**Hand-over note: visit to a distributor of electrical fittings**

The customer wants a three-way wire lever connector. Electricians will use it to join up to three copper wires at one potential, inside junction boxes and light fittings. They hold it in their fingers while wiring; afterwards it hangs on its wires.

**Volume:** 5 million a year.

**Wires**
- Copper, 0.2 to 2.5 mm², solid or stranded
- Up to 2.3 mm across bare and 3.7 mm over the insulation
- Stripped 11 mm

**Use**
- No tools, and wires can be taken out again.
- A raised lever stays up by itself, as the other hand holds the wire.
- A finger opens it with 15 N at most. A careless 20 N on the lever's tip at either end of its travel must not break it.
- The fitter can see that the wire is fully home.
- A tester's probe can reach the live metal with the wires in place.

**Size:** with levers down, at most 19 mm wide, 18 mm deep along the wires and 12 mm high. With a lever up, at most 18 mm high.

**Ratings**
- 450 V, 24 A, 85 °C ambient, IP20, glow wire 850 °C
- EN 60998-2-2: a 2.5 mm² wire holds a 50 N pull
- EN 60998-1: 4 mm from live metal to a metal enclosure

**Our side:** we mould plastics and stamp strip metal. Broad walls under about 1 mm don't fill reliably in our moulds. The assembly line pushes pieces together, but has no station that holds one under load while the next goes in.

---

**What the wire asks for**

Three demands matter. The clamp must grip a 0.5 mm wire and still open for 2.3 mm. A 2.5 mm² wire must hold against 50 N. A finger may put 20 N on a lever that is already at its stop.

Below, y runs back along the wires and z up from the underside.

**One row of three**

Two rows would make a narrower body, but one row already needs 10 mm of height, and the limit is 12 mm. So the wires lie side by side. A 3.8 mm bore takes 3.7 mm insulation, and 1.0 mm of wall between bores gives a pitch of 4.8 mm. With side walls of just over 1 mm, the body is 16.9 mm wide.

**Spring below the wire, copper above**

The lever lies over the wire and points to the entries. When its tip is raised, the end behind the axle swings down. That end can push a spring down directly. A spring above the wire would have to be lifted, which needs a hook or a link. So the spring lies on the floor and presses the wire up against copper.

Steel gives the force and copper carries the current. The spring hooks onto the busbar itself, so most of the clamp force runs round a loop of metal and does not load the plastic, which would creep at 85 °C.

This layout sets the height. The spring's bow is 3.0 mm across and its top stands at z = 4.1 mm. A 2.3 mm wire must pass over it, so the wire's axis is at 5.3 mm. A tighter bow would lower everything, but I keep the inner radius at four thicknesses so that hard strip can be bent.

**A tongue that digs in**

The spring is 301 stainless strip, 0.3 × 4.65 mm. Its clamping leg splits into a 2.4 mm tongue for the wire and two 0.75 mm wings for the lever.

A steep tongue is shorter, but its end face meets the wire as a ramp, and a pull lets the edge climb out. I lay the tongue shallow. Its sheared end then faces the pull, and the tongue works as a strut. Under a hard pull the bow bears on the front of its pocket in the housing.

Strain decides the strip's grade. The fixed leg is straight when free and bends to a mean radius of 19.65 mm: 0.15 / 19.65 = 0.76%. The bow closes by 13° over 4.64 mm of strip: 0.15 × 0.227 / 4.64 = 0.73%. That takes a hard, tempered grade (1.4310 +C1700).

**Staying open without a latch**

A separate latch would be one more thing to release. Instead, the lever's feet pass over a crest in the wings. With the lever up, the spring's force passes about 1.1 mm in front of the axle and pushes the lever further open, against its stop.

The lever swings 90°. Its tip is 9.4 mm from the axle and its feet reach 3.85 mm. A lever that used the full 18 mm of raised height would be 10.3 mm long. Closed, it would stick out 0.8 mm past the entries and make the connector 18.1 mm deep, over the limit.

The cheeks are 0.8 mm thick and 3.0 mm apart, so they straddle the wire. Closed, the lever rests on a block of the housing, and two small barbs catch over a rail of the cover.

**One busbar for three wires**

The busbar is 0.6 mm half-hard copper, bent into a channel. Its posts stand in front, with a window for each wire. Over each wire a lip dips to a contact ridge at z = 6.5 mm. The open tongue's edge is at 4.1 mm, which leaves 2.4 mm for the 2.3 mm wire.

An apron behind stops the wires 11.7 mm past the end of the insulation bore, enough for an 11 mm strip. The narrowest copper between ports is 2.6 mm²: 1.65 in the apron and the rest in the flange and its rear bend. That is 24 / 2.6 = 9.2 A/mm².

Lugs on the outer posts sit in the housing and take the forward drag of a pulled wire.

**A body split across the wires**

Top and bottom shells would put a seam along every entry, where strands could catch. I split the body across the wires instead. The housing has the entries, the channels and the lever seats. A rear cover forms the roof behind the levers and the back wall.

Both are clear flame-retardant polycarbonate, so that the fitter can look for the wire's end. A 1.7 mm hole in the cover's roof lets a probe reach the busbar.

The test hole, the entries and the lever slots all lead to live metal. With side walls no higher than the 10 mm roof, and entries just in front of the clamps, a metal enclosure could come within 2.1 mm of it, 1.9 mm too close. So the side walls rise to 11.8 mm at the seam, and a rail along each side of the cover carries them on. The entries and the lever tips run 1.8 mm further forward than the clamps need.

**What the tools ask of the shapes**

At 5 million a year every piece gets its own tool.

- **Housing and cover:** injection moulded and drawn along the wires, with 0.5° of draft. Broad walls are about 1.05 mm. The housing needs one slide upward, for the grooves that thin its ribs; the cover needs a pin for the test hole.
- **Levers:** white PA6-GF30, flame retardant, from a three-plate mould. The gate is kept off the flanks, as the next lever is 0.2 mm away.
- **Busbar:** progressive die, then tumbled and tin plated. Inner bend radii are 0.48 mm. The slits in the sills are 0.5 mm, less than the strip's thickness, so loose busbars can't link.
- **Springs:** blanked in a progressive die, wrapped on a multi-slide and stress relieved. They are not tumbled, as the tongue needs its sheared edge.

Nothing is bought in.

**Putting it together without holding a spring**

1. Stand the housing on its entries, drop in the levers raised, and swing them shut.
2. Hook the three springs onto the busbar. They then rest against its lips and stay put.
3. Push the cover over the busbar.
4. Slide this unit into the housing. Closed levers are clear of the springs.
5. Weld the cover ultrasonically. Ridges 0.4 mm high run unbroken round the floor and sides, with one at each rib.

**Check against the brief**

- **Size:** met. Levers down, 16.9 × 17.3 × 11.8 mm, against 19 × 18 × 12. A lever stands 17.1 mm high, and reaches about 17.2 mm on its way up, against 18.
- **Wire range and 11 mm strip:** met on size, by the 3.8 mm bore, the 2.4 mm clamp opening and the apron. The empty tongue is preloaded against the lip, so it reaches the thinnest wire. Bore and clamp have only 0.1 mm to spare on the thickest one, so first samples must confirm both.
- **No tools, wires removable, lever stays up:** met by the geometry.
- **Probe access:** met, by the hole over the flange.
- **Wire visible:** to be tested. The body is clear, but the busbar and the spring's hook hide much of the middle wire's end. If fitters can't see it, the apron needs a sight hole.
- **15 N to open:** to be tested. I estimate 6.9 N with friction.
- **20 N on the tip:** missed on paper at the open stop, and to be tested at both. At the open stop, 20 × 9.4 / 1.8 gives about 104 N on the rib. The axle then sees about 47 MPa in shear over its two ends. Bending is worse: roughly 104 × 3.0 / 12 = 26 Nmm at each cheek, or 153 MPa. Moist PA6-GF30 breaks at about 110 MPa, so the axle must be thicker, or the stop further from it, before the lever's tool is cut. Closed, the block takes only 20 × 9.4 / 5.4 = 35 N.
- **50 N pull:** to be tested, solid and stranded. I estimate 65 N for solid 2.5 mm² wire. This depends on a sharp edge, so wear of the parting punch must be watched.
- **24 A at 85 °C, glow wire:** to be tested.
- **IP20:** met by size; the largest openings, the entries, are 4.4 × 6.6 mm, against a 12 mm test finger.
- **4 mm to a metal enclosure:** missed by 0.1 mm at the entries with the thickest insulation; elsewhere to be tested, with levers down. A flat enclosure rests on the side walls and rails. Through the test hole that leaves 11.8 − 7.25 = 4.55 mm. The apron is 15.6 mm behind the entries, so the 11 mm strip of a wire that reaches it begins 15.6 − 11 = 4.6 mm inside. But 3.7 mm insulation stops at the end of its bore, and then the strip begins only 15.6 − 11.7 = 3.9 mm inside. So before any tool is released, the entries must run 0.2 mm further forward, which makes 4.1 mm; at 17.5 mm deep this fits. The model below doesn't have this yet. Of the other openings, the lever slots are the tightest: the lips reach z = 7.45 mm, and an enclosure that leans on the slope of the side walls passes 11.59 mm above the underside there, which leaves (11.59 − 7.45) × cos 10° = 4.1 mm. That is little to spare, so the paths must be measured on first samples. Metal that juts in between the rails would come closer. The 450 V mark has to be cleared with the test house.

- **Our moulds and line:** met for the broad walls, and no piece is held under load while the next goes in. The narrow strips of deck over the entries are only about 0.7 mm thick, and the levers' cheeks 0.8 mm, so their filling is to be tested. Whether the line has an ultrasonic welder must be asked.

Other weak spots:

- The bow under the wire makes the body taller, and so heavier, than a flatter spring would.
- The outer posts come close to the copper's yield under a full pull. They must be widened before the die is cut; the body has 2.1 mm of width left.
- A thin wire pushed in well askew can meet a post; the windows need a lead-in, which isn't drawn yet.
- On a wire, the spring does not throw the lever fully shut; the finger must finish the stroke.
- The weld has no flash trap, and sink marks may show over the ribs.

design.py (build123d, millimetres) builds the pieces and their assembly, and ends with product, the parts list, where each made piece names the folder of its shop programs. Its other words: bodies: what moves as one, the first standing still; joins: how the copies of a body hold; joints: a tree, each at 0 in the pose drawn; holds_by: the pair that keeps a setting, or hand, or load; flexible: thin and springy; stops: copies that meet at the end of a range; followers: pushed along until they touch; order: each copy with the way it comes from, and how far; show: about six seconds of the product at work; limbs: a latch, tab or flap that bends as part of its piece; yearly: how many are made in a year; spec: the ratings, loads, sizes and flows of such a product.

FILE: design.py
"""Three-way lever connector for copper wires of 0.2 to 2.5 mm2; 450 V, 24 A.

Under each wire, the tongue of a hairpin spring presses it up against a ridge of the busbar, and bites like a barb when
it is pulled. Raising a lever swings its feet down onto the spring's wings and over their crests, past centre, so
that the clamp opens and stays open. Closed, the lever is off the spring, and two barbs catch over a rail of the cover.
"""
from math import radians, sqrt, tan

from build123d import *


DRAFT, FIT, BLEND_R = 0.5, 0.05, 0.25
PLAY, GAP = 0.2, 0.1  # round what moves, and round what is only put in
SLOPE = tan(radians(DRAFT))

# Body; y runs along the wires, from the entries at FRONT to the back at DEPTH
FRONT, DEPTH, PITCH = -1.8, 15.5, 4.8
WIDTH, WALL, FLOOR, ROOF = 16.9, 1.05, 1.1, 1.05  # broad walls fill no thinner
HEIGHT, DECK_Z = 10.0, 7.95
FRONT_H, SIDE_H = 9.8, 11.8  # the side walls hold a metal enclosure 4 mm off the copper
EDGE_R, NOSE_R, ROOF_R, EAR_R = 0.5, 2.8, 1.0, 0.6
ROOM_W, ROOM_Y = 3 * PITCH + PLAY, 3.8
SEAM_Y, FLOOR_END, EAR_Y, BACK_Y = 9.8, 11.6, 12.8, DEPTH - WALL
EAR = ((FLOOR_END, FLOOR), (EAR_Y, 1.9), (EAR_Y, 8.15), (SEAM_Y, 8.9))  # its top slopes so that it welds
POCKET_Y, POCKET_Z, POCKET_R = 2.6, 4.4, 1.6  # for the springs' bows, which bear on it when a wire is pulled hard
# Walls between the wires; their tops slope away, so that a gate's vestige of 0.5 on a lever's knee swings past
GUIDE = ((ROOM_Y, 6.5), (5.3, 6.4), (6.9, 5.4), (6.9, 4.9), (4.3, POCKET_Z))
PORTS = (-PITCH, 0, PITCH)

# Wire path, for IEC 60228 conductors to 2.5 mm2: 2.3 bare, 3.7 over the insulation, stripped 11
WIRE_Z, THROAT_Y, THROAT_W = 5.3, 3.0, 2.5
WIRE_PATH = (  # y, width, floor and roof from the wire's axis, lower and upper bevel
    (FRONT, 4.4, -4.6, 2.0, 0.8, 1.2),
    (FRONT + 0.5, 3.87, -4.15, 1.94, 0.6, 1.1),  # walls thicken behind the mouth
    (1.2, 3.82, -4.1, 1.91, 0.6, 1.1),
    (1.6, 3.81, -2.3, 1.91, 0.6, 1.1),
    (2.1, 3.8, -1.9, 1.9, 0.6, 1.1),
    (THROAT_Y, THROAT_W, -1.25, 1.25, 0.6, 0.75),
    (SEAM_Y, THROAT_W + 0.12, -1.6, 1.31, 0.6, 0.75))

# Ribs, and the blocks on which the levers close
PIVOT_Y, PIVOT_Z = 7.7, 7.65
RIB_W, GROOVE_W = 2.8, 1.1
GROOVE_DEPTH, GROOVE_Y = 0.45, (2.9, 8.7)
BLOCK_Y, BLOCK_Z = 2.05, 9.0
RECESS_W, RECESS_Z, RECESS_DEPTH = 1.7, 8.55, 0.3
RIB_Z, JAW_Y, JAW_Z = 6.0, 7.8, 8.7  # the jaws under and over the axle

# Cover
PROBE_D, PROBE_Y = 1.7, 12.6
WELD_H, WELD_W, WELD_Z = 0.4, 0.45, 0.4
FINGER_W, FINGER_Z, RAIL_W, RAIL_Y, RAIL_Z = 1.2, 7.45, 2.85, 10.7, 8.2
DIVIDER_W, DIVIDER_Y, DIVIDER_Z = PITCH - THROAT_W, 13.1, (3.95, 6.35)

# Lever, raised, about its axle
SWING = 90
LEVER_W, TIP_W, FORK_W = PITCH - PLAY, 3.5, RIB_W + PLAY
TOE, TOE_R, HEEL, CROWN, TIP, CREASE, KNEE = (0.6, -3.85), 0.35, 1.2, (2.6, 4.8), (1.45, 9.4), (0.35, 7.75), (-1.75, 0.3)
LEVER_SIDE = ((TOE, TOE_R), ((HEEL, TOE[1]), TOE_R), ((HEEL, PIVOT_Y - SEAM_Y), 3), (CROWN, 12), ((2.1, TIP[1]), TOE_R),
              (TIP, TOE_R), (CREASE, TOE_R), ((CREASE[0], 2.8), 2), (KNEE, 0.7))  # corners and their radii
TAPER_R, WEB_Z, FORK_END, BULGE_W, BULGE_H = 5, 3.0, 5.9, 1.6, 0.1
RIDGES, RIDGE_R, RIDGE_H, RIDGE_W = 6, 0.3, 0.03, 2.8
AXLE_D, STOP_Y = 1.2, 1.45
BARB = ((0, 0.45), (0.2, 0.65), (0, HEEL - FIT))  # height and y of a steep catch and a flat lead-in
BARB_Z, BARB_L = -3.55, 0.65
SEAT_R = (AXLE_D + PLAY) / 2
SEAT_Y, SEAT_Z = PIVOT_Y + 0.05, PIVOT_Z - 0.08  # the spring pushes the axle forward and up in its seat

# Busbar; its feet stand between the housing's floor and the cover's
BAR_T, BAR_R, BAR_Z, BAR_BEVEL, FLANGE_Z = 0.6, 0.48, 0.75, 0.3, 6.65
BAR_W, BRIDGE_Y, BAR_END = ROOM_W, FLOOR_END, BACK_Y - FIT
LIP_W, SLIT, SILL_Z, PUNCH_R = 2.4, 0.5, 2.45, 0.25
SILL_W, WINDOW_W, OPENING_W = LIP_W + 2 * SLIT, 3.9, DIVIDER_W + PLAY
WINDOW = ((SILL_W / 2, SILL_Z), (SILL_W / 2, 3.6), (WINDOW_W / 2, 4.2))  # half of it; wider for a wire that is askew
APRON_W, APRON_Z = 3 * PITCH - OPENING_W, 1.15  # with the flange, 2.5 mm2 of copper between ports
LUG_W, LUG_Z = 0.35, (4.9, 6.1)  # on the outer posts; they take a wire's pull into the housing's ears
# Runs of strip: a bend in degrees, its inner radius, and the straight after it
POSTS = ((0, BAR_R, BAR_END - BRIDGE_Y - 2 * (BAR_T + BAR_R)), (90, BAR_R, FLANGE_Z - BAR_R - BAR_Z))  # with the flange
APRON = ((-90, BAR_R, FLANGE_Z - BAR_R - APRON_Z),)
LIP = ((0, BAR_R, 0.65), (6, BAR_R, 1.3), (-16, BAR_R, 1.95))  # down to the contact ridge, and up behind the jaw

# Spring, pressed open, from its shoulders on the posts; it presses 3.5 N on 0.2 mm2 and 8 to 10 N on 2.5 mm2
STRIP_T, STRIP_R = 0.3, 1.2
STRIP_W, TONGUE_W, WING_W, HOOK_W = 4.65, 2.4, 0.75, SILL_W - 2 * PUNCH_R
WING_SLIT = (STRIP_W - TONGUE_W) / 2 - WING_W
HOOK = ((-65, STRIP_R, 0.4),)
HAIRPIN = ((21, STRIP_R, 0.3), (-18, 19.5, 0.3), (-197, STRIP_R, 2.65))  # off the sill, fixed leg, bow and clamping leg
TONGUE = ((0, STRIP_R, 0.55), (30, STRIP_R, 2.85))  # a strut, whose sheared end faces a pulled wire and digs in
WING = ((50, STRIP_R, 0.3), (-80, STRIP_R, 0.3))  # ramp and crest for the lever's foot
CUTOUT = ((0.45, -6.4), (1.85, -0.9))  # half of it; so the fixed leg bends evenly, and takes its share from the bow
BOW_FREE = 13  # free, the bow is so many degrees wider and the fixed leg straight
TILT, STROKE, OVER_CENTRE = 12, 20.2, 1  # degrees: fixed leg, from open to the lip, and over the crest
HOOK_Z = SILL_Z - sqrt(STRIP_R ** 2 - BAR_T ** 2)
SHOULDER, BACKWARD = (Vector(v).rotate(Axis.Z, -TILT) for v in ((0, STRIP_R + STRIP_T / 2), (1, 0)))
FLEX_Y, FLEX_Z, BETWEEN_LEGS = 3.95, 2.6, STRIP_R + STRIP_T + FIT

UP = (Align.CENTER, Align.MIN)


def across(y):
    """The plane square to the wires at y; its normal points to the entries."""
    return Plane.XZ.offset(-y)


def span(u0, u1, v0, v1):
    """The corners of a rectangle between two pairs of limits."""
    return (u0, v0), (u1, v0), (u1, v1), (u0, v1)


def both_sides(*half):
    """The corners of a symmetric outline, from those of its right half."""
    return *half, *((-u, v) for u, v in reversed(half))


def drafted(width, parting, slope):
    """The corners of a plan that has this width at the mould's parting, and draft both ways from it."""
    return both_sides(*((width / 2 + abs(y - parting) * slope, y) for y in (FRONT - 1, parting, DEPTH)))


def strip(at, way, runs, thickness):
    """A bent strip from the side, and the place and direction in which it ends."""
    with BuildSketch() as side:
        with BuildLine():
            for bend, radius, straight in runs:
                if bend:
                    arc = JernArc(at, way, radius + thickness / 2, bend)
                    at, way = arc @ 1, arc % 1
                at = PolarLine(at, straight, direction=way) @ 1
        trace(line_width=thickness)
    return side.sketch, at, way


def housing_side():
    """The housing from the side; behind the seam an ear reaches into the cover."""
    with BuildSketch() as side:
        Polygon((FRONT, (FLOOR_END - FRONT) * SLOPE), (FLOOR_END, 0), *EAR, (SEAM_Y, SIDE_H), (FRONT, FRONT_H), align=None)
        fillet(side.vertices().group_by(Axis.X)[-1] + side.vertices().group_by(Axis.Y)[-1], EAR_R)
        fillet(side.vertices().sort_by_distance((FRONT, FRONT_H))[0], NOSE_R)
    return side.sketch


def room():
    """The space between the side walls: above the deck, round the guides, and down to the floor behind them."""
    with BuildPart() as hollow:
        with BuildSketch(Plane.YZ) as side:
            Polygon((FRONT - 1, DECK_Z - FIT), (ROOM_Y, DECK_Z), *GUIDE, (POCKET_Y, POCKET_Z - FIT),
                    (POCKET_Y, FLOOR + FIT / 3), (DEPTH, FLOOR - GAP), (DEPTH, SIDE_H + 1), (FRONT - 1, SIDE_H + 1),
                    align=None)
            foot, *others = side.vertices().filter_by_position(Axis.X, 0, PIVOT_Y).sort_by(Axis.Y)
            fillet(others, BLEND_R)
            fillet(side.vertices().sort_by_distance(foot)[0], POCKET_R)
        extrude(amount=WIDTH, both=True)
        with BuildSketch():
            Polygon(*drafted(ROOM_W, BLOCK_Y, SLOPE), align=None)
        extrude(amount=DEPTH, mode=Mode.INTERSECT)
        corners = hollow.edges().filter_by(Axis.X, reverse=True).filter_by_position(Axis.Y, FRONT, BACK_Y)
        fillet([e for e in corners if e.bounding_box().max.Z < HEIGHT], PLAY)
    return hollow.part


def rib_side(inset=0):
    """A rib from the side: the block, an arc about the lever's axle, and the flat top."""
    top = HEIGHT - inset
    with BuildSketch() as side:
        Polygon((BLOCK_Y, RIB_Z), (JAW_Y, RIB_Z + FIT), (JAW_Y, BLOCK_Z - inset + FIT / 2),
                (BLOCK_Y, BLOCK_Z - inset - FIT / 2), align=None)
        with BuildLine():
            arc = CenterArc((PIVOT_Y, PIVOT_Z), top - PIVOT_Z - FIT / 2, 90, 90)
            Polyline(arc @ 1, (SEAM_Y, PIVOT_Z), (SEAM_Y, top), arc @ 0)
        make_face()
    return side.sketch


def groove():
    """The groove along a rib, which ends as a pocket in its block."""
    with BuildPart() as cut:
        with BuildSketch(Plane.XY.offset(PIVOT_Z)) as plan:
            Polygon(*span(-GROOVE_W / 2, GROOVE_W / 2, *GROOVE_Y), align=None)
            fillet(plan.vertices(), BLEND_R)
        extrude(amount=HEIGHT)
        with BuildSketch(Plane.YZ):
            add(rib_side(GROOVE_DEPTH))
        extrude(amount=RIB_W, both=True, mode=Mode.SUBTRACT)
    return cut.part


def rib():
    with BuildPart() as one:
        with BuildSketch(Plane.YZ):
            add(rib_side())
        extrude(amount=RIB_W, both=True)
        with BuildSketch():
            Polygon(*drafted(RIB_W, ROOM_Y, -SLOPE), align=None)
        extrude(amount=DEPTH, mode=Mode.INTERSECT)
        nose = one.faces().sort_by(Axis.Y)[0].edges().sort_by(Axis.Z)[1:]
        fillet(nose + [e for e in one.edges() if e.bounding_box().min.Z > RECESS_Z and abs(e.center().X) > 1], BLEND_R)
        add(groove(), mode=Mode.SUBTRACT)
        with BuildSketch(across(BLOCK_Y)):
            Rectangle(RECESS_W, RECESS_Z, align=UP)
        extrude(amount=-RECESS_DEPTH, mode=Mode.SUBTRACT)
        with BuildSketch(Plane.YZ):  # the axle's seat, open to the back
            with BuildLine():
                seat = CenterArc((SEAT_Y, SEAT_Z), SEAT_R, 90, 180)
                Polyline(seat @ 1, (SEAM_Y, SEAT_Z - SEAT_R), (SEAM_Y, JAW_Z), seat @ 0)
            make_face()
        extrude(amount=RIB_W, both=True, mode=Mode.SUBTRACT)
    return one.part


def wire_path():
    """Mouth, bore, funnel, throat, and the channel under the rib, all on the wire's axis."""
    with BuildPart() as path:
        for y, width, floor, roof, lower, upper in WIRE_PATH:
            with BuildSketch(across(y)) as section:
                Polygon(*span(-width / 2, width / 2, WIRE_Z + floor, WIRE_Z + roof), align=None)
                chamfer(section.vertices().group_by(Axis.Y)[0], lower)
                chamfer(section.vertices().group_by(Axis.Y)[-1], upper)
                fillet(section.vertices(), EDGE_R)
        loft(ruled=True)
    return path.part


def make_housing():
    with BuildPart() as housing:
        with BuildSketch(Plane.YZ):
            add(housing_side())
        extrude(amount=WIDTH, both=True)
        with BuildSketch():
            Polygon(*drafted(WIDTH, FLOOR_END, -SLOPE), align=None)
        extrude(amount=DEPTH, both=True, mode=Mode.INTERSECT)
        front = housing.edges().filter_by_position(Axis.Y, FRONT - 1, SEAM_Y + FIT)
        fillet([e for e in front if abs(e.center().X) > PITCH or e.center().Z < FLOOR], EDGE_R)
        add(room(), mode=Mode.SUBTRACT)
        rim = housing.edges(Select.NEW).filter_by_position(Axis.Y, FRONT - 1, SEAM_Y + FIT)
        fillet(rim, GAP)
        with Locations([(x, 0) for x in PORTS]):
            add(rib())
            add(wire_path(), mode=Mode.SUBTRACT)
        with BuildSketch(across(BRIDGE_Y)), Locations((0, sum(LUG_Z) / 2)):  # seats for the busbar's lugs
            RectangleRounded(BAR_W + 2 * (LUG_W + GAP), LUG_Z[1] - LUG_Z[0] + 2 * PLAY, GAP)
        extrude(amount=BRIDGE_Y - DEPTH, taper=-DRAFT, mode=Mode.SUBTRACT)
    return housing.part


def probe_hole():
    """The test opening, down to the busbar."""
    with BuildPart() as cut:
        with BuildSketch(Plane.XY.offset(HEIGHT + 1)), Locations((PORTS[0], PROBE_Y)):
            Circle(PROBE_D / 2)
        extrude(amount=FLANGE_Z - HEIGHT - 1, taper=DRAFT)
    return cut.part


def weld_ridges():
    """Energy directors, all as high along the cover's way in: one unbroken round ears and floor, and one at each rib."""
    x = (ROOM_W + WIDTH) / 4
    with BuildPart() as ridges:
        for y, z in ((FLOOR_END, WELD_Z - WELD_W / 2), *EAR, (SEAM_Y, SIDE_H - EAR_R)):
            with BuildSketch(Plane.XY.offset(z)), Locations((x, y)):
                Polygon((0, -WELD_H), (WELD_W / 2, 0), (0, WELD_H), (-WELD_W / 2, 0), align=None)
        loft(ruled=True)
        mirror(about=Plane.YZ)
        with BuildSketch(mode=Mode.PRIVATE) as ridge:
            Polygon((-WELD_H, 0), (0, -WELD_W / 2), (0, WELD_W / 2), align=None)
        with BuildSketch(Plane.YZ), Locations((FLOOR_END, WELD_Z)):
            add(ridge.sketch)
        extrude(amount=x, both=True)
        with BuildSketch(*(Plane.YZ.offset(port) for port in PORTS)), Locations((SEAM_Y, HEIGHT - ROOF / 2)):
            add(ridge.sketch)
        extrude(amount=RIB_W / 2 - BLEND_R, both=True)
    return ridges.part


def make_cover():
    side, posts, flange = ROOM_W / 2 + GAP, BRIDGE_Y + BAR_T, FLANGE_Z + BAR_T + FIT
    with BuildPart() as cover:
        with BuildSketch(across(SEAM_Y)) as section:
            Rectangle(WIDTH, HEIGHT, align=UP)
            fillet(section.vertices().group_by(Axis.Y)[-1], ROOF_R)
            fillet(section.vertices().group_by(Axis.Y)[0], EDGE_R)
        extrude(amount=SEAM_Y - DEPTH, taper=DRAFT)
        fillet(cover.faces().sort_by(Axis.Y)[-1].edges(), EDGE_R - 2 * FIT)
        with BuildSketch(Plane.YZ):
            add(housing_side())
            Polygon(*span(0, FLOOR_END, 0, FLOOR), align=None)
        extrude(amount=WIDTH, both=True, mode=Mode.SUBTRACT)
        for floor, end in ((FLOOR, BACK_Y), (BAR_Z - FIT / 2, posts)):  # the room, and a rebate for the busbar's feet
            with BuildSketch(across(SEAM_Y)) as section:
                Polygon(*span(-side, side, floor, HEIGHT - ROOF), align=None)
                fillet(section.vertices(), BLEND_R)
            extrude(amount=SEAM_Y - end, taper=DRAFT, mode=Mode.SUBTRACT)
        with BuildPart():  # dividers back the posts, and funnel each wire's end to the middle
            nose, root = (PITCH - WINDOW_W - GAP) / 2, DIVIDER_W / 2
            with BuildSketch(Plane.XY.offset(DIVIDER_Z[0])):
                with GridLocations(PITCH, 0, 4, 1):
                    Polygon(*both_sides((nose, posts + FIT), (root, DIVIDER_Y), (root + FIT, BACK_Y)), align=None)
                Rectangle(2 * side - FIT / 3, DEPTH, align=UP, mode=Mode.INTERSECT)
            extrude(amount=DIVIDER_Z[1] - DIVIDER_Z[0])
        with BuildPart():  # fingers back the lips and shut the axles' seats
            with BuildSketch(across(BACK_Y)), Locations([(x, FINGER_Z) for x in PORTS]):
                RectangleRounded(FINGER_W, HEIGHT - ROOF / 2 - FINGER_Z, PLAY, align=UP)
            extrude(amount=BACK_Y - PIVOT_Y - AXLE_D / 2, taper=DRAFT)
            with BuildSketch(Plane.YZ):
                Polygon((SEAT_Y, SEAT_Z + SEAT_R - GAP), (SEAM_Y, JAW_Z - GAP), (SEAM_Y, HEIGHT), (SEAT_Y, HEIGHT),
                        align=None)
                with Locations((SEAT_Y, SEAT_Z)):
                    Circle(SEAT_R)
            extrude(amount=side, both=True, mode=Mode.SUBTRACT)
        with BuildSketch(across(RAIL_Y)), Locations([(x, flange) for x in PORTS]):
            RectangleRounded(RAIL_W, RAIL_Z - flange, GAP, align=UP)  # rails keep the busbar down; the barbs click over them
        extrude(amount=RAIL_Y - BACK_Y, taper=-DRAFT)
        with BuildSketch(across(SEAM_Y)), Locations([(s * (ROOM_W + WIDTH) / 4, HEIGHT - ROOF + FIT) for s in (1, -1)]):
            RectangleRounded(WALL, SIDE_H - HEIGHT + ROOF - FIT, BLEND_R, align=UP)  # carry on the housing's side walls
        extrude(amount=SEAM_Y - BACK_Y, taper=DRAFT)
        add(probe_hole(), mode=Mode.SUBTRACT)
        add(weld_ridges())
    return cover.part


def make_lever():
    """Origin: the middle of the axle."""
    web, stop, back = BLOCK_Z - PIVOT_Z, HEIGHT - PIVOT_Z, CROWN[0]
    with BuildPart() as lever:
        with BuildSketch(Plane.YZ) as side:  # the heel is set in, to close under a roof of full thickness
            Polygon(*(corner for corner, r in LEVER_SIDE), align=None)
            for corner, r in LEVER_SIDE:
                fillet(side.vertices().sort_by_distance(corner)[0], r)
        extrude(amount=LEVER_W, both=True)
        with BuildSketch(across(back)) as face:  # the tip narrows
            Polygon(*both_sides((LEVER_W / 2, -PIVOT_Z), (LEVER_W / 2, CROWN[1]), (TIP_W / 2, TIP[1] + PLAY)), align=None)
            fillet(face.vertices().group_by(Axis.Y)[1], TAPER_R)
        extrude(amount=2 * back, taper=DRAFT, mode=Mode.INTERSECT)
        flanks = lever.faces().filter_by(lambda f: abs(f.normal_at().X) > 0.5)
        fillet(flanks.edges() & (lever.faces() - flanks).edges(), BLEND_R)
        with BuildSketch(Plane.YZ):  # the fork straddles the rib; the end of its web is the open stop
            Polygon((-back, -PIVOT_Z), (back, -PIVOT_Z), (back, stop), (STOP_Y, stop), (web, WEB_Z), (web, FORK_END),
                    (-back, FORK_END), align=None)
        extrude(amount=FORK_W / 2, both=True, mode=Mode.SUBTRACT)
        Cylinder(AXLE_D / 2, FORK_W, rotation=(0, 90, 0))
        with BuildSketch(Plane.XY.offset(BARB_Z)):  # a barb inside each foot
            Polygon(*((high - FORK_W / 2, y) for high, y in BARB), align=None)
            mirror(about=Plane.YZ)
        extrude(amount=BARB_L)
        with BuildSketch(across(web)), Locations((0, FORK_END)):  # the bulge under the tip
            Ellipse(BULGE_W / 2, BULGE_H)
        extrude(amount=web - CREASE[0] - BULGE_H)
        with BuildSketch(Plane.YZ):  # ridges for the finger
            slope = Vector(TIP) - Vector(CREASE)
            sunk = slope.normalized().rotate(Axis.Z, -90) * (RIDGE_R - RIDGE_H)
            with Locations([Vector(CREASE) + slope * (k + 2) / (RIDGES + 3) + sunk for k in range(RIDGES)]):
                Circle(RIDGE_R)
        extrude(amount=RIDGE_W / 2, both=True)
    return lever.part


def make_busbar():
    """A channel of posts, flange and apron; lips reach forward through the windows between the posts. Origin: their feet."""
    depth, high, root = BAR_END - BRIDGE_Y, FLANGE_Z - BAR_Z, BAR_T + BAR_R
    with BuildPart() as bar:
        with BuildSketch(Plane.YZ):
            add(strip((depth - root, high + BAR_T / 2), (-1, 0), POSTS, BAR_T)[0])
        extrude(amount=BAR_W / 2, both=True)
        chamfer(bar.edges().filter_by(Axis.Y).group_by(Axis.Z)[0], BAR_BEVEL)
        with BuildSketch(across(0)), Locations((0, sum(LUG_Z) / 2 - BAR_Z)):  # a lug on each outer post
            RectangleRounded(BAR_W + 2 * LUG_W, LUG_Z[1] - LUG_Z[0], PUNCH_R)
        extrude(amount=-BAR_T)
        with BuildSketch(across(root)) as windows, Locations([(x, -BAR_Z) for x in PORTS]):  # the springs hook over the sills
            Polygon(*both_sides(*WINDOW, (WINDOW_W / 2, HEIGHT)), align=None)
            fillet(windows.vertices(), PUNCH_R)
            Rectangle(SLIT, HEIGHT)  # narrower than the strip is thick, so that loose busbars don't link
        extrude(amount=root, mode=Mode.SUBTRACT)
        with BuildSketch(*(Plane.YZ.offset(x) for x in PORTS)):
            add(strip((root, high + BAR_T / 2), (-1, 0), LIP, BAR_T)[0])
        extrude(amount=LIP_W / 2, both=True)
        with BuildSketch(Plane.YZ):  # the apron stops the wires
            add(strip((depth - root, high + BAR_T / 2), (1, 0), APRON, BAR_T)[0])
        extrude(amount=APRON_W / 2, both=True)
        with BuildSketch(across(depth)), Locations((0, sum(DIVIDER_Z) / 2 - BAR_Z)), GridLocations(PITCH, 0, 2, 1):
            RectangleRounded(OPENING_W, DIVIDER_Z[1] - DIVIDER_Z[0] + GAP, GAP)  # for the cover's dividers
        extrude(amount=root, mode=Mode.SUBTRACT)
    return bar.part

def fork_plane():
    """The middle of the clamping leg, where tongue and wings leave it along y."""
    _, at, way = strip(SHOULDER, -BACKWARD, HAIRPIN, STRIP_T)
    return Plane((0, at.X, at.Y), (1, 0, 0), (0, -way.Y, way.X))


def make_spring():
    """Origin: the centre of the hook, with the fixed leg's chord along y."""
    with BuildPart() as fork:
        with BuildSketch(Plane.YZ):
            add(strip((0, 0), (1, 0), TONGUE, STRIP_T)[0])
        extrude(amount=TONGUE_W / 2, both=True)
        with BuildSketch(*(Plane.YZ.offset(s * (STRIP_W - WING_W) / 2) for s in (1, -1))):
            add(strip((0, 0), (1, 0), WING, STRIP_T)[0])
        extrude(amount=WING_W / 2, both=True)
    with BuildPart() as spring:
        for way, runs, width in ((-BACKWARD, HAIRPIN, STRIP_W), (BACKWARD, HOOK, HOOK_W)):
            with BuildSketch(Plane.YZ):
                add(strip(SHOULDER, way, runs, STRIP_T)[0])
            extrude(amount=width / 2, both=True)
        with BuildSketch() as cutout:
            Polygon(*both_sides(*CUTOUT), align=None)
            fillet(cutout.vertices(), PUNCH_R)
        extrude(amount=BETWEEN_LEGS, mode=Mode.SUBTRACT)
        add(fork_plane() * fork.part)
        with BuildSketch(fork_plane()), GridLocations(TONGUE_W + WING_SLIT, 0, 2, 1):
            Circle(WING_SLIT / 2)  # the slits between tongue and wings end round
        extrude(amount=STRIP_T, both=True, mode=Mode.SUBTRACT)
    return spring.part

if __name__ == "__main__":
    lever, spring = make_lever(), make_spring()
    assembly = Compound(children=[
        Location() * make_housing(),  # Housing-1
        Location() * make_cover(),  # Cover-1
        Location((0, BRIDGE_Y, BAR_Z)) * make_busbar(),  # Busbar-1
        *[Location((x, BRIDGE_Y, HOOK_Z), (TILT, 0, 0)) * spring for x in PORTS],  # Clamp spring
        *[Location((x, PIVOT_Y, PIVOT_Z)) * lever for x in PORTS],  # Lever
    ])

WAYS = dict(enumerate(PORTS, 1))
product = {
    "name": "Three-way lever wire connector",
    "yearly": 5000000,
    "pieces": {
        "Housing": {"folder": "housing", "material": "PC V0", "finish": "clear"},
        "Cover": {"folder": "cover", "material": "PC V0", "finish": "clear"},
        "Lever": {"folder": "lever", "material": "PA6-GF30 V0", "finish": "white plastic"},
        "Busbar": {"folder": "busbar", "material": "copper", "finish": "tin"},  # half-hard strip
        "Clamp spring": {"folder": "spring", "material": "stainless spring steel 301", "finish": "stainless steel",
                         "flexible": True}},  # EN 10151 1.4310 +C1700, tempered
    "bodies": {"body": ["Housing-1"], **{f"lever {n}": [f"Lever-{n}"] for n in WAYS}},
    "joins": [["Cover-1", "Housing-1", "weld"]],  # ultrasonic; the ridges melt, but are drawn as moulded
    # holds_by names what keeps a lever open; closed, its cheeks spread and their barbs hold it on the cover
    "joints": [{"name": f"close {n}", "type": "hinge", "on": "body", "moves": f"lever {n}", "at": [x, PIVOT_Y, PIVOT_Z],
                "axis": [1, 0, 0], "range": [0, SWING], "holds_by": [f"clamp {n}", f"Lever-{n}"]} for n, x in WAYS.items()],
    # The whole hairpin bends, its fixed leg too; here the clamping leg turns about the bow
    "limbs": [{"name": f"clamp {n}", "of": f"Clamp spring-{n}", "at": [x, FLEX_Y, FLEX_Z], "axis": [1, 0, 0],
               "box": [[-STRIP_W, -DEPTH, BETWEEN_LEGS], [STRIP_W, DEPTH, HEIGHT]], "range": [-OVER_CENTRE, STROKE]}
              for n, x in WAYS.items()],
    "followers": [{"joint": f"clamp {n}", "between": [f"clamp {n}", f"Lever-{n}"], "toward": 1} for n in WAYS],
    # The roof's edge shares the open stop; with a wire in, the clamp stops on the wire
    "stops": [*({"joint": f"close {n}", "at": at, "between": [f"Lever-{n}", "Housing-1"]} for n in WAYS for at in (0, SWING)),
              *({"joint": f"clamp {n}", "at": STROKE, "between": [f"clamp {n}", "Busbar-1"]} for n in WAYS)],
    "order": [  # on the line the housing stands on its entries, and the levers lie closed, off the springs
        {"put": ["Housing-1"]},
        *({"put": [f"Lever-{n}"], "from": [0, 1, 0], "travel": 10} for n in WAYS),
        {"group": "contacts", "steps": [  # the cover carries them in
            {"put": ["Busbar-1"]},
            *({"put": [f"Clamp spring-{n}"], "path": [[0, 0, 1.2], [0, -10, 0]]} for n in WAYS),
            {"put": ["Cover-1"], "from": [0, 1, 0], "travel": 10}]},
        {"put": ["@contacts"], "from": [0, 1, 0], "travel": DEPTH}],
    "spec": {"volts": 450, "ip": 20, "size": [16.9, 17.3, None], "grams": 3.2,
             "work": [{"drive": "close 2", "by": "finger", "out": "clamp 2", "travel": STROKE}],
             "loads": [{"joint": "close 2", "newtons": 20},  # a finger on the lever, against either stop
                       {"on": "Lever-2", "newtons": 20, "way": [0, 1, 0], "at": [0, PIVOT_Y + TIP[0], PIVOT_Z + TIP[1]]},
                       # the test pull on a 2.5 mm2 wire, to EN 60998-2-2; the bow passes most of it into its pocket
                       {"on": "Clamp spring-2", "newtons": 50, "way": [0, -1, 0], "at": [0, RAIL_Y, WIRE_Z - THROAT_W / 2]}]},
    "show": [{"move": {f"close {n}": to}, "seconds": 1} for to in (SWING, 0) for n in WAYS],
}
